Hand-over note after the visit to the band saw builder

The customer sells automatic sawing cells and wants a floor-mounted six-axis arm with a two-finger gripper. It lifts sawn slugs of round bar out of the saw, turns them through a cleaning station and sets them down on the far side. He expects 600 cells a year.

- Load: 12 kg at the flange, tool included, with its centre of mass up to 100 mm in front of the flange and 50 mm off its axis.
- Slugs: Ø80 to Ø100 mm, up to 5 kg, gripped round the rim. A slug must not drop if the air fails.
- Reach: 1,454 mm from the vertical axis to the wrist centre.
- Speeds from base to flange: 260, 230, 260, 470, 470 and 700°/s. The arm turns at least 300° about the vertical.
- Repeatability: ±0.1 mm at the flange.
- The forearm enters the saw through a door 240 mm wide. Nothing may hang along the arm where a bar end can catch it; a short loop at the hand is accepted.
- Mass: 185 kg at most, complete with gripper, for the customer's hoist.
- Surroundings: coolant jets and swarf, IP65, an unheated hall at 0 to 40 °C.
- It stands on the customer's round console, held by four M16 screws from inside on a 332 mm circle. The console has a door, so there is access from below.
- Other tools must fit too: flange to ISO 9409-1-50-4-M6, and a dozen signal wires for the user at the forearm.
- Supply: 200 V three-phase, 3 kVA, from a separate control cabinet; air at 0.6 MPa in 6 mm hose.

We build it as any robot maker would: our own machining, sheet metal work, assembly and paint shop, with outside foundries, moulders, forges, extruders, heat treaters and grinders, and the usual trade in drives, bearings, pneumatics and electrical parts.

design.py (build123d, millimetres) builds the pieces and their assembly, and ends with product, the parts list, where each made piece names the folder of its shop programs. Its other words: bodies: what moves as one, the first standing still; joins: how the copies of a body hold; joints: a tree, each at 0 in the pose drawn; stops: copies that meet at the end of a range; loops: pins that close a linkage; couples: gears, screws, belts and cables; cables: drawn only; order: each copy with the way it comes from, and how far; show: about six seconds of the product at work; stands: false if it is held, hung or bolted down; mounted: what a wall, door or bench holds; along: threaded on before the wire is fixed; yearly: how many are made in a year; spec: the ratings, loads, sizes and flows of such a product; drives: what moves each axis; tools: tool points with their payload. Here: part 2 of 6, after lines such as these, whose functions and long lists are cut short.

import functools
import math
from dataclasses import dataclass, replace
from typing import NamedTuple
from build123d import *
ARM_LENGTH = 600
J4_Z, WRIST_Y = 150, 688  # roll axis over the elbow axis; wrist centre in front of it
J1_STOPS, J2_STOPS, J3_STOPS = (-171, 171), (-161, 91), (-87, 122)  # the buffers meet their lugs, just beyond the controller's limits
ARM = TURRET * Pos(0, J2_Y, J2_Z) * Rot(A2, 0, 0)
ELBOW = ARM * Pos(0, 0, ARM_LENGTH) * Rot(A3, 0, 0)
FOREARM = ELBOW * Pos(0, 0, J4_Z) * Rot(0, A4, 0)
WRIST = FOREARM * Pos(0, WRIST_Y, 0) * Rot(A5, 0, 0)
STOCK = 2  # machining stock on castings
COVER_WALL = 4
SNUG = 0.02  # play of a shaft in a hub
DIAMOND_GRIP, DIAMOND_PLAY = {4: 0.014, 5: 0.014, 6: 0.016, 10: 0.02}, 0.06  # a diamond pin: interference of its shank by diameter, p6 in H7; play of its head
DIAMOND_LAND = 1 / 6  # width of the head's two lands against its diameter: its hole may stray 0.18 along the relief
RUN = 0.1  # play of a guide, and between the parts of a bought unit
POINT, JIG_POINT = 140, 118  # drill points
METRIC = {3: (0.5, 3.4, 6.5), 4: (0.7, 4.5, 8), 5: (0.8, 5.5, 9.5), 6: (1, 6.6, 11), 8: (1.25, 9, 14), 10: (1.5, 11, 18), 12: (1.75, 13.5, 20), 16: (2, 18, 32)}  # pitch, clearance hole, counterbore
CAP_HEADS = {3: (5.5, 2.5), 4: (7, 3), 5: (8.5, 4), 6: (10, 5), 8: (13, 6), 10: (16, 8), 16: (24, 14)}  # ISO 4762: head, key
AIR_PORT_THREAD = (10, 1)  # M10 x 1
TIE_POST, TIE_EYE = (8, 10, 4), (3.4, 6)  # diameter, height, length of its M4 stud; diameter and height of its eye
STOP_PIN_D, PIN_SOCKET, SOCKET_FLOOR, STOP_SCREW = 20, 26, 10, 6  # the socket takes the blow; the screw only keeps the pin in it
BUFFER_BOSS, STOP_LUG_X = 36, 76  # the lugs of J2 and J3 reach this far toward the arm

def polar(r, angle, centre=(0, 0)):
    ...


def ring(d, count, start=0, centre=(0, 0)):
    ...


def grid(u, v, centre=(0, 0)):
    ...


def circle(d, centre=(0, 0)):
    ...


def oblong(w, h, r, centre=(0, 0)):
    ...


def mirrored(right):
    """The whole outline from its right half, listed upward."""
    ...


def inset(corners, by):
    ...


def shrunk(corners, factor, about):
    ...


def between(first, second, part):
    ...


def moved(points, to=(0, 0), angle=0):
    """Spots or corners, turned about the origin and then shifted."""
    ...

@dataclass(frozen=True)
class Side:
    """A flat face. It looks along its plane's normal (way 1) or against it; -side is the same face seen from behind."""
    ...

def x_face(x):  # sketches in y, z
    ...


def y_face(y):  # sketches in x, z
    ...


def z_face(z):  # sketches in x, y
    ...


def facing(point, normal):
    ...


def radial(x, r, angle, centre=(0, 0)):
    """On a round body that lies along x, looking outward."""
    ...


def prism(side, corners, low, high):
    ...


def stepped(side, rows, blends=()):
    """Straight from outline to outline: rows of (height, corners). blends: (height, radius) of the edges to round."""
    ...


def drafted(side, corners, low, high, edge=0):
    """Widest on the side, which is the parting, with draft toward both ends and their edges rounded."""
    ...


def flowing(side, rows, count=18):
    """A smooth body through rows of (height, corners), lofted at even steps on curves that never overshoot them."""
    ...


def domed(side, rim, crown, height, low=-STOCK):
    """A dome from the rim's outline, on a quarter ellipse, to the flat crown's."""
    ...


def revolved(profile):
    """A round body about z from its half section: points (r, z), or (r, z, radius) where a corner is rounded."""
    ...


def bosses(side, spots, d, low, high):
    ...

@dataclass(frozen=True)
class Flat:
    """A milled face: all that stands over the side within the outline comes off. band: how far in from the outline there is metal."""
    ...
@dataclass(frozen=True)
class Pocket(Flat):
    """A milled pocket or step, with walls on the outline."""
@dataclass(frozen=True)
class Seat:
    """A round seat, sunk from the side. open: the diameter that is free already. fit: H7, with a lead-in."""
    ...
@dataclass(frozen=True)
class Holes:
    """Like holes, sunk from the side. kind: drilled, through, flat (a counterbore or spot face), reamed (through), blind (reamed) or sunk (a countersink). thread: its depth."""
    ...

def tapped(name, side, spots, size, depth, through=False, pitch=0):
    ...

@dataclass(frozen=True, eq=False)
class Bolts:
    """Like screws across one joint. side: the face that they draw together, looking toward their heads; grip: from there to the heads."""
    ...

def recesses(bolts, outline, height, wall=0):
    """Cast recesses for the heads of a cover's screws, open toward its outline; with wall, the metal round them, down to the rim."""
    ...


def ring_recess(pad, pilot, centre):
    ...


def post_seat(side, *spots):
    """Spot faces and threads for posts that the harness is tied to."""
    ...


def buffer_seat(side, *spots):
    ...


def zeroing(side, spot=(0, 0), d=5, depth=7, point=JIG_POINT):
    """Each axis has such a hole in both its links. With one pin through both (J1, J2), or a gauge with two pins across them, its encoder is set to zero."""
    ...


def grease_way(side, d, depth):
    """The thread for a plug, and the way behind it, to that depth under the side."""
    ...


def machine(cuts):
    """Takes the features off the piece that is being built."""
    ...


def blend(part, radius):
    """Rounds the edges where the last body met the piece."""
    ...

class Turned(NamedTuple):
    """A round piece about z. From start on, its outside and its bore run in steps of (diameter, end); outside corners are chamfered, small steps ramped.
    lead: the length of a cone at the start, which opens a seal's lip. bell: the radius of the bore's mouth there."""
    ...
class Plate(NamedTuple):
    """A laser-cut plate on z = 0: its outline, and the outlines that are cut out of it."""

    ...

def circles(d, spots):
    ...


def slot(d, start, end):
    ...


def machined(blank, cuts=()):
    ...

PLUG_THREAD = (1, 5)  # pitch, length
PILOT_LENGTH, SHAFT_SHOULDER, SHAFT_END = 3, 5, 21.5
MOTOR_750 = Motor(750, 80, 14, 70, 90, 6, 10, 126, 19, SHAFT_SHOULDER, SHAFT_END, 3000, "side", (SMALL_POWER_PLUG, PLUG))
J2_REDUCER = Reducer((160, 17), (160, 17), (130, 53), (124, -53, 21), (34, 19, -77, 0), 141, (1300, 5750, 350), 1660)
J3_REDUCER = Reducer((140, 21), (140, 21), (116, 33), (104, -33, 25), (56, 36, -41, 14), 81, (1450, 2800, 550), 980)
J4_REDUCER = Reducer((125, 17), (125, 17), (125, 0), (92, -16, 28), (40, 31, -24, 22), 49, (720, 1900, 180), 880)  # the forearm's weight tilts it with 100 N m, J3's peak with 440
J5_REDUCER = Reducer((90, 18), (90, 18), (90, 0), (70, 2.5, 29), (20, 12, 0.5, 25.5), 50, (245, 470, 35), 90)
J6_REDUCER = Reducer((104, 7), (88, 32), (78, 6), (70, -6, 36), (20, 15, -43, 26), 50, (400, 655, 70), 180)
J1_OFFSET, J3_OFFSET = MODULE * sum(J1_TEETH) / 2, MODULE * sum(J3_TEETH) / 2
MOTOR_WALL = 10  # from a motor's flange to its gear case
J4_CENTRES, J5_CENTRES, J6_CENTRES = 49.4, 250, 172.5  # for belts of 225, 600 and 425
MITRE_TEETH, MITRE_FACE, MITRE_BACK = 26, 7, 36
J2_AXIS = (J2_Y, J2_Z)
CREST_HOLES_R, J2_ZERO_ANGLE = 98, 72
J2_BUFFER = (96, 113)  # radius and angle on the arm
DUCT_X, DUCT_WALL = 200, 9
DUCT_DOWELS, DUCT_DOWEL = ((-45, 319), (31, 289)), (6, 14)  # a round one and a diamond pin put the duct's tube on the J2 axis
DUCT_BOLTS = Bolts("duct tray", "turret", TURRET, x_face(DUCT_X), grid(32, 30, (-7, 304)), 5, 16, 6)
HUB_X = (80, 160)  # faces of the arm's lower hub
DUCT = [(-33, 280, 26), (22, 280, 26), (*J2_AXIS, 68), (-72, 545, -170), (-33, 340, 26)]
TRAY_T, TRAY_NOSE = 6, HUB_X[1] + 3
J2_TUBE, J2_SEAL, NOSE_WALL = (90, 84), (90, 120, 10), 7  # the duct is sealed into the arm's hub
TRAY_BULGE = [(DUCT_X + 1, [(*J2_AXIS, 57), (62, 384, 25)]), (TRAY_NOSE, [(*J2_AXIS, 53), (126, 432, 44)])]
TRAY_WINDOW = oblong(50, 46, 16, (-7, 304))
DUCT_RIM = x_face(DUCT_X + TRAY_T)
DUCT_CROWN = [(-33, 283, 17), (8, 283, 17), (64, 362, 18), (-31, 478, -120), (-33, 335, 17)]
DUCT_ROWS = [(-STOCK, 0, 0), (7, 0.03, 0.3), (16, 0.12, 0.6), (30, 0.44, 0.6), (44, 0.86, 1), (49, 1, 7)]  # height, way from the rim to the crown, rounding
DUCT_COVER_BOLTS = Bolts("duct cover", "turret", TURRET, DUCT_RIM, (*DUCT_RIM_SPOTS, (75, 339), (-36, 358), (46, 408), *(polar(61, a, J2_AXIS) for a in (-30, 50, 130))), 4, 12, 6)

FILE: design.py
TRAY_CUTS = [
    Flat("rim", DUCT_RIM, oblong(330, 310, 40, (80, 387))),
    DUCT_COVER_BOLTS.tapped(TRAY_T + STOCK),
    Seat("collar face", x_face(TRAY_NOSE + NOSE_WALL + STOCK + 1), J2_TUBE[0] + 5, STOCK + 1, J2_AXIS, J2_TUBE[0] - 2 * STOCK, False),
    Seat("tube bore", x_face(TRAY_NOSE + NOSE_WALL), J2_TUBE[0], NOSE_WALL + 1, J2_AXIS, J2_TUBE[0] - 2 * STOCK),
    Holes("dowels", DUCT_RIM, DUCT_DOWELS, DUCT_DOWEL[0], TRAY_T + STOCK, "reamed"),  # reamed in one clamping with the tube's bore
    Pocket("seat", -x_face(DUCT_X), oblong(116, 104, 12, (-11, 302)), height=STOCK + 1),
    *DUCT_BOLTS.cleared(),
]
DUCT_COVER_CUTS = [Flat("rim", -DUCT_RIM, oblong(330, 310, 40, (80, 387))), *DUCT_COVER_BOLTS.spot_faced()]


@functools.cache
def duct_tray_body():
    with BuildPart() as part:
        add(drafted(DUCT_RIM.up(STOCK), DUCT, -TRAY_T - 2 * STOCK, 0))
        add(stepped(x_face(0), TRAY_BULGE))
    return part.part


@functools.cache
def duct_tray_room():
    (_, wide), (_, narrow) = TRAY_BULGE
    with BuildPart() as part:
        add(stepped(x_face(0), [(DUCT_X + TRAY_T + 3, inset(wide, 6)), (DUCT_X + 4, inset(wide, 6)), (TRAY_NOSE + NOSE_WALL + STOCK, inset(between(narrow, wide, 0.1), 5))]))
        add(prism(x_face(TRAY_NOSE), circle(J2_TUBE[0] - 2 * STOCK, J2_AXIS), -5, 15))
        add(prism(x_face(DUCT_X), TRAY_WINDOW, -5, TRAY_T + 3))
    return part.part


def make_duct_tray():
    with BuildPart() as part:
        add(duct_tray_body())
        add(duct_tray_room(), mode=Mode.SUBTRACT)
        machine(TRAY_CUTS)
    return part.part


@functools.cache
def duct_cover_body():
    return flowing(DUCT_RIM, [(height, inset(between(DUCT, DUCT_CROWN, part), by)) for height, part, by in DUCT_ROWS], 36) - recesses(DUCT_COVER_BOLTS, DUCT, 55)


@functools.cache
def duct_cover_room():
    rows = [(height - (COVER_WALL if height > 20 else 1 + height / 8), inset(between(DUCT, DUCT_CROWN, part), by + COVER_WALL)) for height, part, by in DUCT_ROWS]
    with BuildPart() as part:
        add(flowing(DUCT_RIM, rows, 24))
        add(recesses(DUCT_COVER_BOLTS, DUCT, 55, COVER_WALL), mode=Mode.SUBTRACT)
    return part.part


def make_duct_cover():
    with BuildPart() as part:
        add(duct_cover_body())
        add(duct_cover_room(), mode=Mode.SUBTRACT)
        machine(DUCT_COVER_CUTS)
    return part.part


# ================================================================ lower arm
ARM_PARTING, ARM_WALL, ARM_CORNER = 118, 10, 18
ARM_ROWS = [  # z, rear, front, inner face, outer face
    (10, -77, 77, 82, 156), (100, -58, 76, 82, 151), (230, -38, 75, 80, 146), (330, -36, 66, 80, 143),
    (410, -40, 52, 81, 145), (480, -45, 47, 82, 154), (545, -53, 52, 83, 159), (595, -62, 62, 83, 160)]
J3_AXIS = (0, ARM_LENGTH)
LOW_HUB_R, TOP_HUB_R, TOP_HUB_X, HUB_BLEND = 81, 71, 163, 12
HUB_WALL, HUB_PILOT, HUB_WEB = 10, 3, 13
LOW_MOUTH, TOP_MOUTH, HUB_RIM = J2_SEAL[1] - 2 * STOCK, 104, 13
HUB_FLOOR = HUB_X[0] + HUB_PILOT + HUB_WEB
J3_TUBE, J3_SEAL = (35, 32), (35, 42, 4)
OVAL_AT, OVAL_R, OVAL_SPAN, OVAL_X, OVAL_T = (15, 280), 40, 32, 78, 2
OVAL = [(0, -OVAL_SPAN, OVAL_R), (0, OVAL_SPAN, OVAL_R)]
OVAL_SPOTS = ((33, 0), (-33, 0), *grid(29, 48), (0, 65), (0, -65))
ARM_WINDOW = 46  # behind the plate: round, and in a wall of nearly twice the thickness, for J1 twists the arm with up to 890 N m
WINDOW_PAD = ((80, 34), (89, 28), (97, 12))  # that wall from inside: x, and how far it reaches beyond the plate
J3_BUFFER = (97, 277)  # radius and angle
BUFFERS = (polar(*J2_BUFFER), polar(*J3_BUFFER, J3_AXIS))
J2_ZERO, ZERO_BOSS_D = polar(CREST_HOLES_R, J2_ZERO_ANGLE), 18
J3_ZERO_ANGLE, J3_ZERO_POSE = 22.5, 90  # on the upper hub; the forearm then stands in line with the arm
ARM_POST = -x_face(133), OVAL_AT  # behind the oval plate
EARTH_LUG = (4.3, 8, 2)
CAP_R, CAP_H, CAP_EDGE = 69.5, 54, 32
HUB_SINK = 14
HUB_MOUTH = radial(112, TOP_HUB_R, 150, J3_AXIS)  # it opens the arm for the leak test
HUB_PLUG = HUB_MOUTH.up(-3)
OUTLET_X = HUB_FLOOR - HUB_WEB / 2
OUTLETS = (((0, 0), LOW_HUB_R, 210, 34, 8), (J3_AXIS, TOP_HUB_R, 0, 34, 6))  # for the grease of J2 and J3: axis, hub, angle; radius and diameter of the passage in the reducer's output
J2_PASSAGE, J3_PASSAGE = ((d, polar(r, angle)) for _, _, angle, r, d in OUTLETS)
OUTLET_PLUGS = [radial(OUTLET_X, hub - 1, angle, axis) for axis, hub, angle, _, _ in OUTLETS]
J3_ZERO = zeroing(radial(OUTLET_X, TOP_HUB_R + 1, J3_ZERO_ANGLE, J3_AXIS))

J2_OUTPUT_BOLTS = Bolts("J2 output", "arm", ARM, x_face(HUB_X[0] + HUB_PILOT), ring(100, 12, 15), 8, 25, HUB_WEB, dowel=polar(50, 0))
J3_OUTPUT_BOLTS = Bolts("J3 output", "arm", ARM, x_face(HUB_X[0] + HUB_PILOT), ring(84, 16, 11.25, J3_AXIS), 6, 25, HUB_WEB, dowel=polar(42, 90, J3_AXIS), pilot=J3_AXIS)
OVAL_BOLTS = Bolts("oval plate", "arm", ARM, -x_face(OVAL_X), tuple(moved(OVAL_SPOTS, OVAL_AT)), 4, 8, OVAL_T, "ISO7380")
CAP_BOLTS = Bolts("arm cap", "arm", ARM, x_face(TOP_HUB_X), ring(123, 4, 45, J3_AXIS), 4, 12, 6)
ARM_EARTH = Bolts("earth stud", "arm", ARM, -x_face(130), ((31, 284),), 4, 8, EARTH_LUG[2])

ARM_CUTS = [
    Flat("lower hub", -x_face(HUB_X[0]), circle(2 * LOW_HUB_R + 2), 30),
    Flat("upper hub", -x_face(HUB_X[0]), circle(2 * TOP_HUB_R + 2, J3_AXIS), 30),
    Flat("oval pad", -x_face(OVAL_X), inset(moved(OVAL, OVAL_AT), -4)),
    Seat("J2 pilot", -x_face(HUB_X[0]), J2_REDUCER.output[0], HUB_PILOT, open=40),
    Seat("J3 pilot", -x_face(HUB_X[0]), J3_REDUCER.output[0], HUB_PILOT, J3_AXIS, J3_TUBE[0] - 2 * STOCK),
    Seat("tube bore", -x_face(HUB_X[0] + HUB_PILOT), J3_TUBE[0], HUB_WEB + 1, J3_AXIS, J3_TUBE[0] - 2 * STOCK),
    OVAL_BOLTS.tapped(),
    *(Seat("buffer face", -x_face(HUB_X[0] - STOCK - 1), BUFFER_BOSS + 2, STOCK + 1, spot, fit=False) for spot in BUFFERS),
    *buffer_seat(-x_face(HUB_X[0]), *BUFFERS),
    zeroing(-x_face(HUB_X[0] - 1), J2_ZERO, 8, 10, POINT),
    J3_ZERO,
    J2_OUTPUT_BOLTS.pinned(True),
    J3_OUTPUT_BOLTS.pinned(True),
    *(Holes("grease passage", -x_face(HUB_X[0] + HUB_PILOT), (polar(r, angle, axis),), d, HUB_WEB / 2 + 2.5) for axis, _, angle, r, d in OUTLETS),
    *(cut for side, (_, hub, _, r, d) in zip(OUTLET_PLUGS, OUTLETS) for cut in grease_way(side, d / 2 + 1, hub - 1 - r)),
    Holes("earth face", ARM_EARTH.side.up(STOCK + 1), ARM_EARTH.spots, 10, STOCK + 1, "flat"),
    ARM_EARTH.tapped(),
    Flat("lower rim", x_face(HUB_X[1]), circle(2 * LOW_HUB_R + 2), 24),
    Seat("seal seat", x_face(HUB_X[1]), J2_SEAL[1], J2_SEAL[2], open=LOW_MOUTH),
    Flat("upper rim", x_face(TOP_HUB_X), circle(2 * TOP_HUB_R + 2, J3_AXIS), 24),
    Seat("collar face", x_face(HUB_FLOOR + STOCK + 1), J3_TUBE[0] + 10, STOCK + 1, J3_AXIS, J3_TUBE[0] - 2 * STOCK, False),
    *J2_OUTPUT_BOLTS.cleared(STOCK + 1),
    *J3_OUTPUT_BOLTS.cleared(STOCK + 1),
    *post_seat(*ARM_POST),
    CAP_BOLTS.tapped(),
    tapped("hub plug", HUB_MOUTH, ((0, 0),), 8, HUB_WALL + 1, True),
    Holes("hub plug's sink", HUB_MOUTH, ((0, 0),), HUB_SINK, HUB_SINK / 2, "sunk"),
]


def arm_section(rear, front, inner, outer, by=0):
    """In x, y: flat faces inside and outside, and flanks that lean in from the parting."""
    r, lean = ARM_CORNER, 1.5
    return inset([(inner + r, rear + r + lean, r), (ARM_PARTING, rear + 30, 30), (outer - r, rear + r + lean, r), (outer - r, front - r - lean, r), (ARM_PARTING, front - 30, 30), (inner + r, front - r - lean, r)], by)


@functools.cache
def arm_body():
    parting = x_face(ARM_PARTING)
    inner = HUB_X[0] - STOCK - ARM_PARTING
    with BuildPart() as part:
        add(flowing(z_face(0), [(z, arm_section(*sizes)) for z, *sizes in ARM_ROWS], 14))
        add(drafted(parting, circle(2 * LOW_HUB_R), inner, HUB_X[1] + STOCK - ARM_PARTING))
        blend(part, HUB_BLEND)
        add(drafted(parting, circle(2 * TOP_HUB_R, J3_AXIS), inner, TOP_HUB_X + STOCK - ARM_PARTING))
        blend(part, HUB_BLEND / 2)
        add(drafted(x_face(OVAL_X + 12), inset(moved(OVAL, OVAL_AT), -1), -12 - STOCK, 0))
        for spot in BUFFERS:
            add(drafted(x_face(HUB_X[0] + 10), circle(BUFFER_BOSS, spot), -10 - STOCK, 0))
        add(drafted(x_face(HUB_X[0] + 10), circle(ZERO_BOSS_D, J2_ZERO), -11, 0))
    return part.part


@functools.cache
def arm_room():
    floor = HUB_FLOOR + STOCK
    with BuildPart() as part:
        add(flowing(z_face(0), [(z, arm_section(*sizes, ARM_WALL)) for z, *sizes in ARM_ROWS], 14))
        add(bosses(x_face(HUB_X[0]), [(0, 0)], 2 * LOW_HUB_R - 8, 0, floor - HUB_X[0]) + bosses(x_face(HUB_X[0]), [J3_AXIS], 2 * TOP_HUB_R - 8, 0, floor - HUB_X[0]), mode=Mode.SUBTRACT)
        add(bosses(x_face(HUB_X[0]), BUFFERS, BUFFER_BOSS, 0, PIN_SOCKET + SOCKET_FLOOR) + bosses(x_face(HUB_X[0]), [J2_ZERO], ZERO_BOSS_D - 2, 0, 14), mode=Mode.SUBTRACT)
        add(bosses(ARM_POST[0], ARM_POST[1:], 14, -12, STOCK) + bosses(ARM_EARTH.side, ARM_EARTH.spots, 14, -12, STOCK), mode=Mode.SUBTRACT)
        for axis, r, rim, mouth, hole in (((0, 0), LOW_HUB_R, HUB_X[1], LOW_MOUTH, 40), (J3_AXIS, TOP_HUB_R, TOP_HUB_X, TOP_MOUTH, J3_TUBE[0] - 2 * STOCK)):
            r, top = r - HUB_WALL, rim - HUB_RIM
            add(x_face(0).place(*axis) * revolved([(0, HUB_X[0] - 10), (hole / 2, HUB_X[0] - 10), (hole / 2, floor), (r, floor, 4), (r, top, 4), (mouth / 2, top), (mouth / 2, rim + 10), (0, rim + 10)]))
        add(stepped(x_face(0), [(x, inset(moved(OVAL, OVAL_AT), -by)) for x, by in WINDOW_PAD]), mode=Mode.SUBTRACT)
        add(prism(x_face(OVAL_X), circle(ARM_WINDOW, OVAL_AT), -10, 20))
    return part.part


def make_lower_arm():
    with BuildPart() as part:
        add(arm_body())
        add(arm_room(), mode=Mode.SUBTRACT)
        machine(ARM_CUTS)
    return part.part


OVAL_PLATE = Plate(OVAL_T, OVAL, circles(METRIC[4][1], OVAL_SPOTS))


def make_oval_plate():
    return machined(OVAL_PLATE)


CAP_RIM = x_face(TOP_HUB_X)
ARM_CAP_CUTS = [Flat("rim", -CAP_RIM, circle(2 * CAP_R + 10, J3_AXIS), 28), *CAP_BOLTS.spot_faced()]


def arm_cap_shell(by):
    return CAP_RIM.place(*J3_AXIS) * revolved([(0, -STOCK - by), (CAP_R - by, -STOCK - by), (CAP_R - 1.5 - by, CAP_H - by, CAP_EDGE - by), (0, CAP_H - by)])


def arm_cap_body():
    return arm_cap_shell(0) - recesses(CAP_BOLTS, circle(2 * CAP_R, J3_AXIS), CAP_H)


def arm_cap_room():
    return arm_cap_shell(COVER_WALL) - recesses(CAP_BOLTS, circle(2 * CAP_R, J3_AXIS), CAP_H, COVER_WALL)


def make_arm_cap():
    with BuildPart() as part:
        add(arm_cap_body())
        add(arm_cap_room(), mode=Mode.SUBTRACT)
        machine(ARM_CAP_CUTS)
    return part.part


# ================================================================ elbow housing
ELBOW_WALL, BARREL_R = 6, 73
J3_SEAT, BARREL_X, BARREL_END = 58, -95, -141  # faces for the reducer and the motor cap; the cap's end
J3_MOTOR_X, J3_MOTOR_ANGLE = -2, 25
J3_MOTOR_AT = polar(J3_OFFSET, J3_MOTOR_ANGLE)
J3_CASE_D, J3_PINION_ROOM, J3_PAD = 77, 56, 14  # gear case
J3_FLOOR = J3_SEAT - J3_REDUCER.spigot[1] - 0.5
BULGE_END, NECK_BLEND = 24, 14


def barrel_outline(by=0):
    """The barrel, with its bulge over the J3 motor on the side toward the forearm."""
    return inset(moved([(0, 0, BARREL_R), (J3_OFFSET + 15, -15, 40), (J3_OFFSET + 15, 15, 40)], angle=J3_MOTOR_ANGLE), by)


BARREL_ROUND = moved([(0, 0, BARREL_R - 1), (31, -8, 40.2), (31, 8, 40.2)], angle=J3_MOTOR_ANGLE)
BARREL_ROWS = [(BARREL_X - STOCK, barrel_outline(2)), (-14, barrel_outline(0.2)), (0, barrel_outline(-0.4)), (BULGE_END, barrel_outline(0.4)), (J3_SEAT + STOCK, BARREL_ROUND), (100, inset(BARREL_ROUND, 1))]
ROLL_Y, J4_SEAT, J4_WALL = 262, 240, 14  # the seam at J4; seat of its reducer
ROLL_AXIS = (0, J4_Z)
ROLL_ROWS = [  # y, radius about the roll axis, lower corners (x, z, r), keel (z, r)
    (-92, 40, (10, 82, 24), (80, 25)), (-68, 60, (24, 50, 28), (50, 30)), (-40, 72, (29, 22, 27), (21, 28)), (-10, 73, (29, 10, 27), (8, 27)), (70, 73, (29, 22, 27), (20, 27)), (125, 73, (29, 62, 27), (62, 29)),
    (175, 73, (29, 84, 27), (88, 33)), (215, 73, (27, 93, 28), (103, 40)), (245, 72, (22, 116, 35), (130, 56)), (ROLL_Y + STOCK, 70, (18, 132, 45), (149.5, 69.7))]
DOME_TILT, DOME_AT, DOME_H = 55, 77, 45
DOME_RIM = Side(Plane.XY.rotated((DOME_TILT, 0, 0)).offset(DOME_AT))
DOME = mirrored([(0, 14, 34), (24, 15, 33), (3, 128, 71), (0, 155, 64)])
DOME_CROWN = shrunk(DOME, 0.2, (0, 50))
DOME_SPOTS = tuple((side * x, s) for side in (1, -1) for x, s in ((15, -12), (46, 0), (53, 36), (67.5, 132), (42, 194)))
DOME_PLUG_SPOTS = grid(15, 26, (0, 66))
TOP_PADS, TOP_PAD_Z, TOP_PAD_X = (102, 177), 226, 26
ROOF_RIB_W, ROOF_RIB_Y, ROOF_RIB_Z = 28, 66, 210  # from the J4 wall under both pads to the dome's rim, which it feeds in the mould
KEEL_WEB = oblong(100, 44, 2, (138, 38))  # the J3 motor's wall runs on into the keel, under the J4 motor
J4_MOTOR_AT, J4_MOTOR_Y, MOTOR_PLATE_T = (0, J4_Z - J4_CENTRES), 196, 4
J4_POSTS = ((36, 4), (36, 20), (-36, 20), (-36, 4))  # from the motor's axis
ELBOW_POST = -x_face(-16), (-33, 47)  # on a boss, so that the harness leaves the J3 tube along its axis
GREASE_PAD, GREASE_PAD_X = moved(oblong(14, 40, 5, (BARREL_R - 4, 0)), angle=192), (-2, 32)
GREASE_FACE, GREASE_SPOTS = 71, ((11, -12), (21, -23))
J3_PLUGS = [*(facing((x, -GREASE_FACE, z), (0, -1, 0)) for x, z in GREASE_SPOTS), radial(16, BARREL_R, 273)]  # grease inlets and drain; the outlet is in the arm
KEEL_RECESS = slot(8, (27, -8), (27, 6))
DOG = [(1.2, 75.2, 3), (0, 0, -72), (76, 42, 6), (114, 42, 8), (114, 60, 8), (79, 76, -8), (38, 92, 6), (1.2, 98, 3)]  # along and over the dome's seam; J3's buffer meets its rear edge
DOG_X, DOG_T, DOG_PAD_X = 66, 12, 51  # its tail lies on a solid pad
DOG_SPOTS = ((80, 52), (96, 51))
DOG_DOWELS, DOG_DOWEL, DOG_DOWEL_IN = ((64, 58), (111, 51)), (10, 20), 11.5  # the round one takes the blow, the diamond pin its moment; both are shut in between blind holes
DOG_PAD = [(58, 44, 8), (114, 42, 10), (114, 60, 10), (58, 62, 8)]
DOG_POCKET = [(24, 60, 8), (74, 40, 8), (114, 42, 9), (114, 60, 9), (79, 76, -7), (54, 80, 8), (24, 80, 8)]
ELBOW_LUG, ELBOW_LUG_X = moved(oblong(30, 30, 4, (97, 29.1)), angle=J3_BUFFER[1] - J3_STOPS[0]), 20  # J3's other stop
BELT_AT, BELT_FACE, BELT_COVER_T = (199, 157), 74, 2  # through this window the J4 belt is laid on and its tension read
BELT_WINDOW, BELT_PAD, BELT_SPOTS = (48, 44, 8), (68, 64, 8), grid(28, 26)
J4_ZERO_Y = (233, 273)  # in the elbow and the forearm


def seam_points(points):
    """From along and over the dome's seam to y, z."""
    return moved(points, angle=DOME_TILT)


J3_CASE_BOLTS = Bolts("J3 case", "elbow", ELBOW, x_face(J3_SEAT), ring(128, 16, 11.25), 5, 25, 15.5, dowel=polar(64, 180))
J3_MOTOR_BOLTS = Bolts("J3 motor", "elbow", ELBOW, -x_face(J3_MOTOR_X), tuple(moved(MOTOR_750.spots, J3_MOTOR_AT, J3_MOTOR_ANGLE)), 6, 20, MOTOR_750.flange)
MOTOR_CAP_BOLTS = Bolts("motor cap", "elbow", ELBOW, -x_face(BARREL_X), (*(polar(64, a) for a in (161, 212, 266)), *moved(((44, 55), (44, -55)), angle=J3_MOTOR_ANGLE)), 4, 12, 6)
NECK_SCREW = MOTOR_CAP_BOLTS.spots[3]  # its boss ends short of the way into the neck; the others run on as ribs to the motor's wall, which feeds them in the mould
DOME_BOLTS = Bolts("dome", "elbow", ELBOW, DOME_RIM, DOME_SPOTS, 4, 12, 6)
J4_CASE_BOLTS = Bolts("J4 case", "elbow", ELBOW, y_face(J4_SEAT), ring(112, 12, 15, ROLL_AXIS), 5, 25, J4_REDUCER.flange[1], dowel=polar(56, 0, ROLL_AXIS), pilot=ROLL_AXIS)
J4_PLATE_BOLTS = Bolts("J4 motor plate", "elbow", ELBOW, -y_face(J4_MOTOR_Y + MOTOR_PLATE_T), tuple(moved(J4_POSTS, J4_MOTOR_AT)), 4, 12, MOTOR_PLATE_T)
DOG_BOLTS = Bolts("stop dog", "elbow", ELBOW, x_face(DOG_X), tuple(seam_points(DOG_SPOTS)), 8, 25, DOG_T)
BELT_COVER_BOLTS = Bolts("belt cover", "elbow", ELBOW, x_face(BELT_FACE), tuple(moved(BELT_SPOTS, BELT_AT)), 4, 8, BELT_COVER_T, "ISO7380")

ELBOW_CUTS = [
    Flat("J3 face", x_face(J3_SEAT), circle(2 * BARREL_R + 3), 22),
    Pocket("dog's seat", x_face(DOG_X), seam_points(DOG_POCKET), height=12),
    Seat("J3 reducer seat", x_face(J3_SEAT), J3_REDUCER.spigot[0], J3_SEAT - J3_FLOOR, open=J3_CASE_D - 2 * STOCK),
    Seat("gear case", x_face(J3_FLOOR), J3_CASE_D, J3_FLOOR - J3_MOTOR_X - MOTOR_WALL, open=J3_TUBE[0] - STOCK, fit=False),
    Seat("seal seat", x_face(J3_MOTOR_X + MOTOR_WALL), J3_SEAL[1], J3_SEAL[2], open=J3_TUBE[0] - STOCK),
    Seat("tube way", x_face(J3_MOTOR_X + MOTOR_WALL - J3_SEAL[2]), J3_TUBE[0] + 2, MOTOR_WALL - J3_SEAL[2] + STOCK + 1, open=J3_TUBE[0] - STOCK, fit=False),
    J3_CASE_BOLTS.tapped(),
    J3_CASE_BOLTS.pinned(),
    zeroing(radial(J3_SEAT - 10, BARREL_R, J3_ZERO_ANGLE - J3_ZERO_POSE)),
    DOG_BOLTS.tapped(DOG_X - DOG_PAD_X),
    Holes("dog's dowels", x_face(DOG_X), tuple(seam_points(DOG_DOWELS)), DOG_DOWEL[0], DOG_DOWEL_IN, "blind"),
    Flat("belt window", x_face(BELT_FACE), inset(oblong(*BELT_PAD, BELT_AT), -2), height=STOCK + 1),
    BELT_COVER_BOLTS.tapped(),
    Flat("cap face", -x_face(BARREL_X), barrel_outline(-5), 28),
    Pocket("motor pad", -x_face(J3_MOTOR_X), moved(oblong(83, 83, 15), J3_MOTOR_AT, J3_MOTOR_ANGLE), height=STOCK + 1),
    Seat("motor pilot", -x_face(J3_MOTOR_X), MOTOR_750.pilot, PILOT_LENGTH + 1, J3_MOTOR_AT, J3_PINION_ROOM - 2 * STOCK),
    ring_recess(-x_face(J3_MOTOR_X), MOTOR_750.pilot, J3_MOTOR_AT),
    *post_seat(*ELBOW_POST),
    Seat("pinion room", -x_face(J3_MOTOR_X + PILOT_LENGTH + 1), J3_PINION_ROOM, J3_FLOOR - J3_MOTOR_X - PILOT_LENGTH - 0.5, J3_MOTOR_AT, fit=False),
    replace(J3_MOTOR_BOLTS, spots=J3_MOTOR_BOLTS.spots[1:3]).tapped(),
    replace(J3_MOTOR_BOLTS, spots=J3_MOTOR_BOLTS.spots[::3]).tapped(J3_PAD),
    MOTOR_CAP_BOLTS.tapped(),
    Flat("J4 face", y_face(ROLL_Y), circle(150, ROLL_AXIS), 26),
    Seat("J4 reducer seat", y_face(ROLL_Y), J4_REDUCER.flange[0], ROLL_Y - J4_SEAT, ROLL_AXIS, J4_REDUCER.output[0] + 4),
    J4_CASE_BOLTS.tapped(),
    J4_CASE_BOLTS.pinned(),
    zeroing(z_face(J4_Z + BARREL_R + 1), (0, J4_ZERO_Y[0])),
    Holes("post faces", J4_PLATE_BOLTS.side.up(STOCK + 1), J4_PLATE_BOLTS.spots, 10, STOCK + 1, "flat"),
    J4_PLATE_BOLTS.tapped(10),
    Flat("dome face", DOME_RIM, inset(DOME, -6), 28),
    DOME_BOLTS.tapped(),
    tapped("top pads", z_face(TOP_PAD_Z + 1), [(x, y) for y in TOP_PADS for x in (-16, 16)], 5, 5),
    Holes("plug faces", -y_face(-GREASE_FACE - 7), GREASE_SPOTS, 14, 7, "flat"),
    Pocket("recess", -z_face(3 - BARREL_R), KEEL_RECESS, height=4),
    *(tapped("grease plug", side.up(0.5), ((0, 0),), 8, 9) for side in J3_PLUGS),
    *(Holes("grease way", side.up(-10), ((0, 0),), 5, BARREL_R - 1 - J3_CASE_D / 2, "through") for side in J3_PLUGS),
]


def roll_rows(by=0):
    return [(y, inset(mirrored([(0, *keel), corner, (*ROLL_AXIS, r)]), by)) for y, r, corner, keel in ROLL_ROWS]


@functools.cache
def elbow_body():
    with BuildPart() as part:
        add(flowing(y_face(0), roll_rows(), 20))
        add(flowing(x_face(0), BARREL_ROWS, 20))
        blend(part, NECK_BLEND)
        split(bisect_by=x_face(BARREL_R + 3).plane, keep=Keep.BOTTOM)
        add(drafted(x_face(DOG_PAD_X), seam_points(DOG_PAD), 0, DOG_X + STOCK - DOG_PAD_X))
        add(prism(x_face(J3_SEAT), circle(2 * BARREL_R + 4), STOCK, 60), mode=Mode.SUBTRACT)
        split(bisect_by=DOME_RIM.up(-2).plane, keep=Keep.BOTTOM)
        add(stepped(DOME_RIM, [(-26, inset(DOME, 9)), (-4, DOME), (STOCK, DOME)]))
        for y in TOP_PADS:
            add(drafted(x_face(0), oblong(22, 24, 5, (y, TOP_PAD_Z - 12)), -TOP_PAD_X, TOP_PAD_X, 3))
        add(drafted(x_face(0), GREASE_PAD, *GREASE_PAD_X, 1.5))
        add(drafted(x_face(ELBOW_LUG_X), ELBOW_LUG, 0, STOP_LUG_X - ELBOW_LUG_X))
        add(drafted(x_face(BELT_FACE - 30), inset(oblong(*BELT_PAD, BELT_AT), -1), 0, 30 + STOCK))
    return part.part


@functools.cache
def elbow_room():
    pad, floor = J3_MOTOR_X - STOCK, J3_MOTOR_X + MOTOR_WALL + STOCK
    tube, case, spigot = (J3_TUBE[0] - STOCK) / 2, J3_CASE_D / 2 - STOCK, J3_REDUCER.spigot[0] / 2 - STOCK
    wall, post = J4_SEAT - J4_WALL, J4_MOTOR_Y + MOTOR_PLATE_T
    with BuildPart() as part:
        add(flowing(y_face(0), roll_rows(ELBOW_WALL), 20))
        split(bisect_by=DOME_RIM.up(-12).plane, keep=Keep.BOTTOM)
        split(bisect_by=y_face(wall).plane, keep=Keep.TOP)
        add(stepped(DOME_RIM, [(-24, inset(DOME, 16)), (-8, inset(DOME, 8)), (10, inset(DOME, 8))]))
        add(prism(x_face(0), barrel_outline(ELBOW_WALL + 1.5), BARREL_X - 10, BULGE_END))
        solid = [
            prism(x_face(0), circle(2 * BARREL_R - 10), pad, 80),  # gear case and reducer seat
            *(prism(x_face(0), outline, pad, J3_MOTOR_X + J3_PAD - 2) for outline in (barrel_outline(ELBOW_WALL + 1), KEEL_WEB)),
            prism(x_face(0), circle(J3_PINION_ROOM + 12, J3_MOTOR_AT), pad, J3_FLOOR + 7),
            prism(x_face(J3_SEAT), circle(2 * BARREL_R + 20), -7, 22),  # the wall behind J3's face
            prism(x_face(DOG_PAD_X), seam_points(inset(DOG_PAD, -5)), 0, 30),
            *bosses(ELBOW_POST[0], ELBOW_POST[1:], 14, ELBOW_POST[0].plane.origin.X - J3_MOTOR_X, STOCK),
            *bosses(BELT_COVER_BOLTS.side, BELT_COVER_BOLTS.spots, 11, -13, 0),
            *(prism(y_face(post), oblong(50, 28, 6, (side * 55, J4_MOTOR_AT[1] + 12)), STOCK, 9) for side in (1, -1)),
            *bosses(y_face(post), J4_PLATE_BOLTS.spots, 9, -STOCK, STOCK + 1),
            *bosses(DOME_RIM, DOME_SPOTS, 13, -14, 20),
            *(prism(x_face(BARREL_X), circle(13, spot), -20, 16 if spot == NECK_SCREW else J3_MOTOR_X - BARREL_X) for spot in MOTOR_CAP_BOLTS.spots),
            prism(z_face(TOP_PAD_Z), oblong(46, 92, 8, (0, sum(TOP_PADS) / 2)), -12, 0),
            prism(y_face(ROOF_RIB_Y), oblong(ROOF_RIB_W, 20, 4, (0, ROOF_RIB_Z + 10)), 0, J4_SEAT - ROOF_RIB_Y),
        ]
        for body in solid:
            add(body, mode=Mode.SUBTRACT)
        add(x_face(0).place() * revolved([(0, pad - 5), (tube, pad - 5), (tube, floor), (case, floor), (case, J3_FLOOR + STOCK), (spigot, J3_FLOOR + STOCK), (spigot, J3_SEAT + 10), (0, J3_SEAT + 10)]))
        add(prism(x_face(0), circle(J3_PINION_ROOM - 2 * STOCK, J3_MOTOR_AT), pad - 5, J3_FLOOR - STOCK))
        add(prism(x_face(BELT_FACE), oblong(*BELT_WINDOW, BELT_AT), -24, 12))
        add(prism(y_face(0), circle(J4_REDUCER.output[0] + 4, ROLL_AXIS), wall - 5, ROLL_Y))
        add(prism(y_face(0), circle(J4_REDUCER.flange[0] - 2 * STOCK, ROLL_AXIS), J4_SEAT + STOCK, ROLL_Y + 10))
    return part.part


def make_elbow_housing():
    with BuildPart() as part:
        add(elbow_body())
        add(elbow_room(), mode=Mode.SUBTRACT)
        machine(ELBOW_CUTS)
    return part.part


DOME_PLACE, DOME_SEAT = ELBOW * DOME_RIM.place(), z_face(0)
DOME_PLUGS = Bolts("dome plugs", "elbow", DOME_PLACE, DOME_SEAT.up(DOME_H - 2), DOME_PLUG_SPOTS, 4, 6, 0, "ISO7380")
DOME_SCREWS = DOME_BOLTS.seen_from(DOME_PLACE)
DOME_CUTS = [
    Flat("rim", -DOME_SEAT, inset(DOME, -5), 28),
    *DOME_SCREWS.spot_faced(),
    Holes("plug faces", DOME_PLUGS.side.up(3), DOME_PLUG_SPOTS, 8, 3, "flat"),
    DOME_PLUGS.tapped(7),
]


@functools.cache
def dome_body():
    return domed(DOME_SEAT, DOME, DOME_CROWN, DOME_H) - recesses(DOME_SCREWS, DOME, DOME_H)


@functools.cache
def dome_room():
    with BuildPart() as part:
        add(domed(DOME_SEAT, inset(DOME, COVER_WALL + 0.5), DOME_CROWN, DOME_H - COVER_WALL - 0.5, -STOCK - 1))
        add(recesses(DOME_SCREWS, DOME, DOME_H, COVER_WALL) + bosses(DOME_SEAT, DOME_PLUG_SPOTS, 12, DOME_H - 8, DOME_H), mode=Mode.SUBTRACT)
    return part.part


def make_elbow_dome():
    with BuildPart() as part:
        add(dome_body())
        add(dome_room(), mode=Mode.SUBTRACT)
        machine(DOME_CUTS)
    return part.part


MOTOR_CAP_RIM, MOTOR_CAP_H = -x_face(BARREL_X), BARREL_X - BARREL_END
MOTOR_CAP_END = moved([(10, 0, 58), (J3_OFFSET - 2, -6, 42), (J3_OFFSET - 2, 6, 42)], angle=J3_MOTOR_ANGLE)
MOTOR_CAP_CUTS = [Flat("rim", -MOTOR_CAP_RIM, barrel_outline(-5), 28), *MOTOR_CAP_BOLTS.spot_faced()]


def motor_cap_shell(by):
    rows = [(-STOCK - by, barrel_outline(2)), (11, barrel_outline(3.2)), (30 - by / 2, inset(MOTOR_CAP_END, -7.2)), (41 - by, inset(MOTOR_CAP_END, -2)), (MOTOR_CAP_H - by, inset(MOTOR_CAP_END, 9 - by))]
    return flowing(MOTOR_CAP_RIM, [(height, inset(corners, by)) for height, corners in rows], 26)


def motor_cap_body():
    return motor_cap_shell(0) - recesses(MOTOR_CAP_BOLTS, barrel_outline(), MOTOR_CAP_H)


def motor_cap_room():
    return motor_cap_shell(COVER_WALL) - recesses(MOTOR_CAP_BOLTS, barrel_outline(), MOTOR_CAP_H, COVER_WALL)


def make_motor_cap():
    with BuildPart() as part:
        add(motor_cap_body())
        add(motor_cap_room(), mode=Mode.SUBTRACT)
        machine(MOTOR_CAP_CUTS)
    return part.part


STOP_DOG = ELBOW * x_face(DOG_X).place(turn=DOME_TILT)
DOG_PLATE = Plate(DOG_T, DOG)
DOG_CUTS = [Holes("dowels", -z_face(0), DOG_DOWELS, DOG_DOWEL[0], DOG_DOWEL[1] - DOG_DOWEL_IN + 0.5, "blind"), *DOG_BOLTS.seen_from(STOP_DOG).cleared()]


def make_stop_dog():
    return machined(DOG_PLATE, DOG_CUTS)


BELT_COVER = Plate(BELT_COVER_T, oblong(*BELT_PAD), circles(METRIC[4][1], BELT_SPOTS))


def make_belt_cover():
    return machined(BELT_COVER)


# ================================================================ forearm
NECK_Y, NECK_R, NECK_END, NECK_WALL = ROLL_Y + 2, 69, 330, 16
J4_FACE = J4_SEAT + J4_REDUCER.output[2]
J4_TUBE = (29, 26)
SIDE_X, SIDE_R, SIDE_CORNER = 72, 53, 34  # the faces that take the covers
WRIST_AXIS = (WRIST_Y, 0)
SIDE = [(*WRIST_AXIS, SIDE_R - 1.5), (268 + SIDE_CORNER, SIDE_R - SIDE_CORNER, SIDE_CORNER), (268 + SIDE_CORNER, SIDE_CORNER - SIDE_R, SIDE_CORNER)]
FORK_X, FORK_Y, FORK_R = 55, 562, 22
FOREARM_ROOM_H = 96
FOREARM_ROOM = oblong(128, FOREARM_ROOM_H, 20)
J5_MOTOR_AT, J6_MOTOR_AT = (WRIST_Y - J5_CENTRES, 0), (WRIST_Y - J6_CENTRES, 0)
MOTOR_WINDOW, SERVICE_WINDOW = (68, 65, 6), oblong(76, 60, 12, (348, 0))
PLUG_WINDOW, BRACKET_Y, BRACKET_T = oblong(88, 60, 8, (354, 0)), 393.5, 2  # the left one is longer: the wrist motors' leads are plugged in behind it
MOTOR_PLATE, MOTOR_PLATE_SLOTS, PLATE_SLOT = (98, 70, 6), grid(41, 26), 4
RIGHT, LEFT = x_face(SIDE_X), -x_face(-SIDE_X)
J5_FLANGE_D, J5_FLANGE_BORE, J5_FLANGE_X = 83, 68, 63
WRIST_BEARING, WRIST_BEARING_X, BEARING_FLOAT = (60, 78, 10), 60, 1  # 6812; its outer ring is free along the axis
J5_ZERO_X = (-63, -45)  # in the fork and the wrist body
NECK_FLAT, NECK_FLAT_ANGLE = 1.5, 19
PAD, PAD_X, PAD_Z = (322, 540), 46, -56  # mounting pad under the forearm
SOCKET_AT, SOCKET_HOLE = (0, 352), 25
COVER_SPOTS = tuple((y, side * z) for side in (1, -1) for y, z in ((287, 38), (375, 46), (477, 46), (576, 45), (649, 45), (710, 40.5)))
VALVE_PLATE_T = 4
FOREARM_POST = -z_face(FOREARM_ROOM_H / 2), (0, 340)

J4_OUTPUT_BOLTS = Bolts("J4 output", "forearm", FOREARM, -y_face(J4_FACE), ring(70, 12), 5, 50, 40, dowel=polar(35, 15))
RIGHT_COVER_BOLTS = Bolts("right cover", "forearm", FOREARM, RIGHT, COVER_SPOTS, 4, 12, 5)
LEFT_COVER_BOLTS = Bolts("left cover", "forearm", FOREARM, LEFT, COVER_SPOTS, 4, 12, 5)
J5_PLATE_BOLTS = Bolts("J5 motor plate", "forearm", FOREARM, RIGHT, tuple(moved(MOTOR_PLATE_SLOTS, J5_MOTOR_AT)), 4, 12, MOTOR_PLATE_T)
J6_PLATE_BOLTS = Bolts("J6 motor plate", "forearm", FOREARM, LEFT, tuple(moved(MOTOR_PLATE_SLOTS, J6_MOTOR_AT)), 4, 12, MOTOR_PLATE_T)
J5_FLANGE_BOLTS = Bolts("J5 flange", "forearm", FOREARM, x_face(J5_FLANGE_X), ring(75.5, 6, 30, WRIST_AXIS), 4, 12, 5, dowel=polar(37.75, 180, WRIST_AXIS), pilot=WRIST_AXIS)
BRACKET_BOLTS = Bolts("plug bracket", "forearm", FOREARM, LEFT, ((407, -12), (407, 12)), 4, 8, BRACKET_T)
SOCKET_BOLTS = Bolts("user socket", "forearm", FOREARM, -z_face(PAD_Z), grid(28, 21, SOCKET_AT), 4, 10, 3)
VALVE_PLATE_BOLTS = Bolts("valve plate", "forearm", FOREARM, -z_face(PAD_Z), ((36, 402), (36, 480), (0, 402), (0, 480)), 4, 10, VALVE_PLATE_T, "ISO7380")

FOREARM_CUTS = [
    Flat("right face", RIGHT, inset(SIDE, -5)),
    Seat("flange room", RIGHT, J5_FLANGE_D + 1, SIDE_X - J5_FLANGE_X, WRIST_AXIS, J5_FLANGE_BORE - 2 * STOCK, False),
    Seat("flange bore", x_face(J5_FLANGE_X), J5_FLANGE_BORE, J5_FLANGE_X - FORK_X + 1, WRIST_AXIS, J5_FLANGE_BORE - 2 * STOCK),
    J5_FLANGE_BOLTS.tapped(J5_FLANGE_X - FORK_X),
    J5_FLANGE_BOLTS.pinned(),
    RIGHT_COVER_BOLTS.tapped(),
    J5_PLATE_BOLTS.tapped(12),
    Flat("left face", LEFT, inset(SIDE, -5)),
    Seat("bearing seat", LEFT, WRIST_BEARING[1] + SNUG, SIDE_X - WRIST_BEARING_X + BEARING_FLOAT, WRIST_AXIS, WRIST_BEARING[1] - 6),
    LEFT_COVER_BOLTS.tapped(),
    J6_PLATE_BOLTS.tapped(12),
    BRACKET_BOLTS.tapped(8),
    Flat("neck face", -y_face(NECK_Y), circle(2 * NECK_R + 6), height=STOCK + 1),
    Seat("J4 pilot", -y_face(NECK_Y), J4_REDUCER.output[0], J4_FACE - NECK_Y, open=J4_TUBE[0] - 2 * STOCK),
    Seat("collar room", -y_face(J4_FACE), J4_TUBE[0] + 10, 3, open=J4_TUBE[0] - 2 * STOCK, fit=False),
    Seat("tube bore", -y_face(J4_FACE + 3), J4_TUBE[0], NECK_WALL - 2, open=J4_TUBE[0] - 2 * STOCK),
    J4_OUTPUT_BOLTS.tapped(),
    J4_OUTPUT_BOLTS.pinned(),
    tapped("tie post", z_face(SIDE_R + 2), FOREARM_POST[1:], 4, SIDE_R + 2 - FOREARM_ROOM_H / 2, True),
    zeroing(z_face(NECK_R + 1), (0, J4_ZERO_Y[1])),
    zeroing(z_face(SIDE_R), (J5_ZERO_X[0], WRIST_Y)),
    Flat("pad", -z_face(PAD_Z), oblong(2 * PAD_X + 12, PAD[1] - PAD[0] + 12, 26, (0, sum(PAD) / 2)), height=STOCK + 2),
    Holes("socket", -z_face(PAD_Z), (SOCKET_AT,), SOCKET_HOLE, 10, "through"),
    SOCKET_BOLTS.tapped(10),
    VALVE_PLATE_BOLTS.tapped(10),
]


@functools.cache
def forearm_body():
    low = NECK_Y - STOCK
    with BuildPart() as part:
        add(drafted(x_face(0), inset(SIDE, -1.5), -SIDE_X - STOCK, SIDE_X + STOCK))
        add(y_face(0).place(turn=90) * revolved([(0, low), (NECK_R, low), (NECK_R, low + 18, 25), (SIDE_R - 8, NECK_END), (0, NECK_END)]))
        blend(part, 4)
        add(Rot(0, NECK_FLAT_ANGLE, 0) * prism(-z_face(NECK_FLAT - NECK_R), oblong(40, 50, 2, (0, NECK_Y)), 0, 5), mode=Mode.SUBTRACT)
        add(drafted(x_face(0), oblong(PAD[1] - PAD[0], 20, 5, (sum(PAD) / 2, PAD_Z - STOCK + 9)), -PAD_X, PAD_X, 3))
    return part.part


def fork_gap():
    return prism(z_face(0), oblong(2 * FORK_X, 200, FORK_R, (0, FORK_Y + 105)), -SIDE_R - 12, SIDE_R + 12)


@functools.cache
def forearm_room():
    with BuildPart() as part:
        add(stepped(y_face(0), [(J4_FACE + NECK_WALL, oblong(124, 82, 20)), (J4_FACE + NECK_WALL + 24, FOREARM_ROOM), (FORK_Y - 2, FOREARM_ROOM)]))
        add(prism(y_face(0), circle(J4_TUBE[0] - 2 * STOCK), NECK_Y - 10, NECK_END))
        add(prism(RIGHT, SERVICE_WINDOW, -SIDE_X, 10))
        add(prism(LEFT, PLUG_WINDOW, -SIDE_X, 10))
        add(prism(RIGHT, oblong(*MOTOR_WINDOW, J5_MOTOR_AT), -SIDE_X, 10))
        add(prism(LEFT, oblong(*MOTOR_WINDOW, J6_MOTOR_AT), -SIDE_X, 10))
    return part.part


@functools.cache
def fork_room():
    with BuildPart() as part:
        add(fork_gap())
        add(prism(RIGHT, circle(J5_FLANGE_BORE - 2 * STOCK, WRIST_AXIS), -SIDE_X, 10))
        add(prism(LEFT, circle(WRIST_BEARING[1] - 6, WRIST_AXIS), -SIDE_X, 10))
    return part.part


def make_forearm():
    with BuildPart() as part:
        add(forearm_body())
        add([forearm_room(), fork_room()], mode=Mode.SUBTRACT)
        machine(FOREARM_CUTS)
    return part.part


COVER_H, COVER_SKIRT = 28, 7
COVER_CROWN = [(WRIST_Y, 0, 24), (306, 12, 17), (306, -12, 17)]
AIR_PORTS = ((343, 0), (363, 0))
COVER_PLUG_SPOTS = ((410, 10), (437, 10))
COVER_TOP = RIGHT.up(COVER_H)
COVER_PLUGS = [Bolts("cover plugs", "forearm", FOREARM * Rot(0, turn, 0), COVER_TOP, tuple((y, -z) for y, z in COVER_PLUG_SPOTS), 4, 4, 0, "ISO7380") for turn in (0, 180)]
BEVEL_PLUGS = [replace(plugs, name="bevel plug", side=COVER_TOP.up(-3), spots=((440, 27),)) for plugs in COVER_PLUGS]
COVER_CUTS = [
    Flat("rim", -RIGHT, inset(SIDE, -5), 26),
    *RIGHT_COVER_BOLTS.spot_faced(),
    tapped("air ports", COVER_TOP, AIR_PORTS, AIR_PORT_THREAD[0], 8, True, AIR_PORT_THREAD[1]),
    COVER_PLUGS[0].tapped(COVER_WALL),
    Holes("plug face", COVER_TOP, BEVEL_PLUGS[0].spots, 8, 3, "flat"),
    BEVEL_PLUGS[0].tapped(COVER_WALL + 1),
]


def forearm_cover_shell(by):
    rows = [(-STOCK - by, inset(SIDE, by)), (COVER_SKIRT - by / 3, inset(SIDE, by + 0.3)), (COVER_H - by, inset(COVER_CROWN, by / 2))]
    return stepped(RIGHT, rows, [(height, 8 - by) for height, _ in rows[1:]])


def forearm_cover_body():
    return forearm_cover_shell(0) - recesses(RIGHT_COVER_BOLTS, SIDE, COVER_H)


def forearm_cover_room():
    with BuildPart() as part:
        add(forearm_cover_shell(COVER_WALL))
        add(recesses(RIGHT_COVER_BOLTS, SIDE, COVER_H, COVER_WALL) + bosses(COVER_TOP, AIR_PORTS, 17, -7, 0) + bosses(COVER_TOP, BEVEL_PLUGS[0].spots, 11, -7, 0), mode=Mode.SUBTRACT)
    return part.part


def make_forearm_cover():
    with BuildPart() as part:
        add(forearm_cover_body())
        add(forearm_cover_room(), mode=Mode.SUBTRACT)
        machine(COVER_CUTS)
    return part.part


# ================================================================ wrist body
WRIST_R, WRIST_X, NOSE_Y, NOSE_R = 52, 52.5, 56, 52
J5_SEAT = 24
CARTRIDGE_PILOT, CARTRIDGE_NOSE = 42, MITRE_BACK + 1
J6_TUBE, J6_SEAL = (14, 11), (14, 22, 4)
MITRE_WAY, MITRE_WAY_Y = 43, 26  # milled down to there: J6's mitre gear passes through it, close behind the J5 reducer's seat
J5_CASE_BOLTS = Bolts("J5 case", "wrist", WRIST, x_face(J5_SEAT), tuple(polar(40.5, a) for a in (45, 90, 135, 225, 270, 315)), 4, 25, J5_REDUCER.flange[1], dowel=polar(40.5, 180))
J6_CASE_BOLTS = Bolts("J6 case", "wrist", WRIST, y_face(NOSE_Y), ring(96, 6, 30), 4, 14, J6_REDUCER.flange[1], dowel=polar(48, 0))
CARTRIDGE_BOLTS = Bolts("cartridge", "wrist", WRIST, -x_face(-WRIST_X), ring(51, 4, 45), 4, 30, WRIST_BEARING_X + WRIST_BEARING[2] + 3 - WRIST_X)
WRIST_BACK = -y_face(2 - WRIST_R)
WRIST_ROOM_R = 43
WRIST_PLUGS = [radial(-15, WRIST_R - 0.5, angle) for angle in (90, 225)]  # inlet and outlet for the fluid grease that the mitre gears dip in
J6_ZERO_Y = 30
WRIST_CUTS = [
    Flat("right face", x_face(WRIST_X), circle(2 * WRIST_R + 6), 16),
    Seat("J5 reducer seat", x_face(WRIST_X), J5_REDUCER.flange[0], WRIST_X - J5_SEAT, open=66),
    J5_CASE_BOLTS.tapped(),
    J5_CASE_BOLTS.pinned(),
    Flat("left face", -x_face(-WRIST_X), circle(2 * WRIST_R + 6), 40),
    Seat("cartridge bore", -x_face(-WRIST_X), CARTRIDGE_PILOT, WRIST_X - CARTRIDGE_NOSE + 1, open=CARTRIDGE_PILOT - 2 * STOCK),
    CARTRIDGE_BOLTS.tapped(),
    Flat("nose", y_face(NOSE_Y), circle(2 * NOSE_R + 6), 22),
    Seat("J6 reducer seat", y_face(NOSE_Y), J6_REDUCER.spigot[0], J6_REDUCER.spigot[1] + 0.5, open=MITRE_WAY - 2 * STOCK),
    Seat("mitre gear's way", y_face(NOSE_Y), MITRE_WAY, NOSE_Y - MITRE_WAY_Y, open=MITRE_WAY - 2 * STOCK, fit=False),
    J6_CASE_BOLTS.tapped(),
    J6_CASE_BOLTS.pinned(),
    *(zeroing(z_face(WRIST_R), spot) for spot in ((J5_ZERO_X[1], 0), (0, J6_ZERO_Y))),
    *(tapped("grease plug", side.up(1.5), ((0, 0),), 8, WRIST_R + 2 - WRIST_ROOM_R, True) for side in WRIST_PLUGS),
    Seat("back face", WRIST_BACK.up(3), 28, 3, fit=False),
    Holes("tube way", WRIST_BACK, ((0, 0),), J6_TUBE[0] + 1, 10, "through"),
    Seat("seal seat", WRIST_BACK, J6_SEAL[1], J6_SEAL[2], open=J6_TUBE[0] + 1),
]


@functools.cache
def wrist_body_body():
    with BuildPart() as part:
        add(drafted(x_face(0), circle(2 * WRIST_R + 1), -WRIST_X - STOCK, WRIST_X + STOCK))
        add(y_face(0).place(turn=90) * revolved([(0, 0), (NOSE_R - 2, 0), (NOSE_R, NOSE_Y + STOCK), (0, NOSE_Y + STOCK)]))
    return part.part


@functools.cache
def wrist_body_room():
    bore, seat = CARTRIDGE_PILOT / 2 - STOCK, J5_REDUCER.flange[0] / 2 - STOCK
    with BuildPart() as part:
        add(x_face(0).place() * revolved([(0, -WRIST_X - 10), (bore, -WRIST_X - 10), (bore, -CARTRIDGE_NOSE), (WRIST_ROOM_R, -CARTRIDGE_NOSE, 6), (WRIST_ROOM_R, J5_SEAT - 14, 6), (33, J5_SEAT - 14), (33, J5_SEAT + STOCK), (seat, J5_SEAT + STOCK), (seat, WRIST_X + 10), (0, WRIST_X + 10)]))
        add(prism(y_face(0), circle(MITRE_WAY - 2 * STOCK), 0, NOSE_Y + 10))
        add(prism(y_face(NOSE_Y), circle(J6_REDUCER.spigot[0] - 2 * STOCK), STOCK - J6_REDUCER.spigot[1] - 0.5, 10))
    return part.part


def make_wrist_body():
    with BuildPart() as part:
        add(wrist_body_body())
        add(wrist_body_room(), mode=Mode.SUBTRACT)
        machine(WRIST_CUTS)
    return part.part


# ================================================================ standard parts
BUTTON_HEADS = {4: (7.6, 2.2, 2.5), 5: (9.5, 2.75, 3), 8: (14, 4.4, 5)}  # ISO 7380: head, height, key
SUNK_HEADS = {4: (8.96, 2.5), 5: (11.2, 3)}  # ISO 10642: head, key
SET_SCREW, GREASE_PLUG = (4, 4), (8, 6)  # ISO 4026
SHAFT_BEARING = (12, 24, 6)  # 6901, sealed, with clearance C3


@functools.cache
def make_screw(standard, size, length):
    r = size / 2
    if standard == "ISO4762":
        head, key = CAP_HEADS[size]
        top, shape = size, [(r, 0), (head / 2, 0), (head / 2, size * 0.9), (head / 2 - size * 0.1, size)]
    elif standard == "ISO7380":
        head, top, key = BUTTON_HEADS[size]
        shape = [(r, 0), (head / 2, 0), (head / 2, top * 0.2), (head * 0.4, top * 0.65), (head * 0.22, top)]
    elif standard == "ISO10642":
        head, key = SUNK_HEADS[size]
        top, shape = 0, [(r, r - head / 2), (head / 2, 0)]
    else:
        top, key, shape = 0, r, [(r, 0)]
    with BuildPart() as part:
        add(revolved([(0, -length), (r * 0.8, -length), (r, r * 0.2 - length), *shape, (0, top)]))
        with BuildSketch(Plane.XY.offset(top)):
            RegularPolygon(key / 2, 6, major_radius=False)
        extrude(amount=-size * 0.4, mode=Mode.SUBTRACT)
    return part.part


def make_ring(bore, outside, width):
    return revolved([(bore / 2, 0), (outside / 2, 0), (outside / 2, width), (bore / 2, width)])


@functools.cache
def make_dowel(d, length):
    return machined(Turned(0, ((d, length),), chamfer=d / 10))


@functools.cache
def make_diamond_pin(d, shank, head):
    """Its round shank is pressed in, under z = 0. The head bears on two lands, toward y, and is relieved along x."""
    r, crown, land, c = (d + DIAMOND_GRIP[d]) / 2, (d - DIAMOND_PLAY) / 2, d * DIAMOND_LAND / 2, d / 10
    flank = land + r * math.tan(math.radians(30))
    with BuildPart() as part:
        add(revolved([(0, -shank), (r - c, -shank), (r, c - shank), (r, 0), (crown, 0), (crown, head - c), (crown - c, head), (0, head)]))
        with BuildSketch():
            Circle(d)
            Polygon((land, -r), (flank, 0), (land, r), (-land, r), (-flank, 0), (-land, -r), align=None, mode=Mode.SUBTRACT)
        extrude(amount=head, mode=Mode.SUBTRACT)
    return part.part


def diamond_place(side, spot, pilot):
    """The pin stands out of the side, relieved along the line to the spigot or round dowel that centres the joint."""
    return side.place(*spot, math.degrees(math.atan2(spot[1] - pilot[1], spot[0] - pilot[0])))


def make_o_ring(bore, cord):
    with BuildPart() as part:
        Torus((bore + cord) / 2, cord / 2)
    return part.part


def make_inner_ring(bore, outside, width):
    return make_ring(bore, bore + (outside - bore) * 0.32, width)


def make_outer_ring(bore, outside, width):
    return make_ring(bore + (outside - bore) * 0.32 + RUN, outside, width)


def make_lip_seal(shaft, outside, width, squeeze=0.25):
    lip, r = shaft / 2 - squeeze, outside / 2
    return revolved([(lip + 0.8, 0), (r, 0), (r, width), (r - 1, width), (r - 1, 1.2), (lip + 1.6, 1.2), (lip + 1.6, width - 0.4), (lip + 0.6, width - 0.4), (lip, width - 1.2)])


def make_tie_post():
    """The harness runs over it along x, and the tie through its eye."""
    d, height, stud = TIE_POST
    with BuildPart() as part:
        add(revolved([(0, -stud), (2, -stud), (2, 0), (d / 2, 0), (d / 2, height, 1), (0, height)]))
        add(prism(y_face(0), circle(TIE_EYE[0], (0, TIE_EYE[1])), -d, d), mode=Mode.SUBTRACT)
    return part.part


@functools.cache
def make_plug(plug):
    """Coupling nut, body and cable gland."""
    _, d, length, thread = plug
    nut, body = length / 3, 0.75 * length
    return revolved([(0, -PLUG_THREAD[1]), (thread / 2, -PLUG_THREAD[1]), (thread / 2, 0), (d / 2, 0), (d / 2, nut), (0.45 * d, nut), (0.45 * d, body), (0.3 * d, length), (0, length)])


RECEPTACLE_Z, RECEPTACLE_WALL, LEAD_PLUG_END, BARB, CATCH_Z = (-14, 10), 1, 20, 0.6, 6  # from the face of the bracket that it snaps into


def barb(y, z, width, way=1):
    """A catch on the wall at y: square at z, and with a ramp ahead of it."""
    with BuildPart() as part:
        with BuildSketch(Plane.YZ):
            Polygon((y - way * 0.2, z), (y + way * BARB, z), (y - way * 0.2, z + way * 3), align=None)
        extrude(amount=width / 2, both=True)
    return part.part


@functools.cache
def make_receptacle(plug):
    (_, w, h), (rear, front) = plug, RECEPTACLE_Z
    with BuildPart() as part:
        add(prism(z_face(0), oblong(w, h, 1), rear, front))
        add(prism(z_face(-BRACKET_T), oblong(w + 1.6, h + 3, 1), -1.5, 0))
        add([barb(h / 2, CATCH_Z, 3), *(Rot(0, 0, turn) * barb(w / 2, 0, 4) for turn in (90, -90))])
        add(prism(z_face(0), inset(oblong(w, h, 1.5), RECEPTACLE_WALL), -2, front), mode=Mode.SUBTRACT)
    return part.part

@functools.cache
def make_lead_plug(plug):
    (_, w, h), front = plug, RECEPTACLE_Z[1]
    latch = h / 2 + BARB + RUN
    with BuildPart() as part:
        add(prism(z_face(0), inset(oblong(w, h, 1.5), RECEPTACLE_WALL + RUN / 2), 0, front))
        add(prism(z_face(0), oblong(w - 1, h - 1, 1), front, LEAD_PLUG_END))
        add(prism(z_face(0), oblong(5, 1.2, 0.2, (0, latch + 0.6)), CATCH_Z - 3, LEAD_PLUG_END))
        add(prism(z_face(0), oblong(4, 3, 0.2, (0, latch - 1)), front + 4, front + 6))
        add(barb(latch, CATCH_Z, 3, -1))
    return part.part
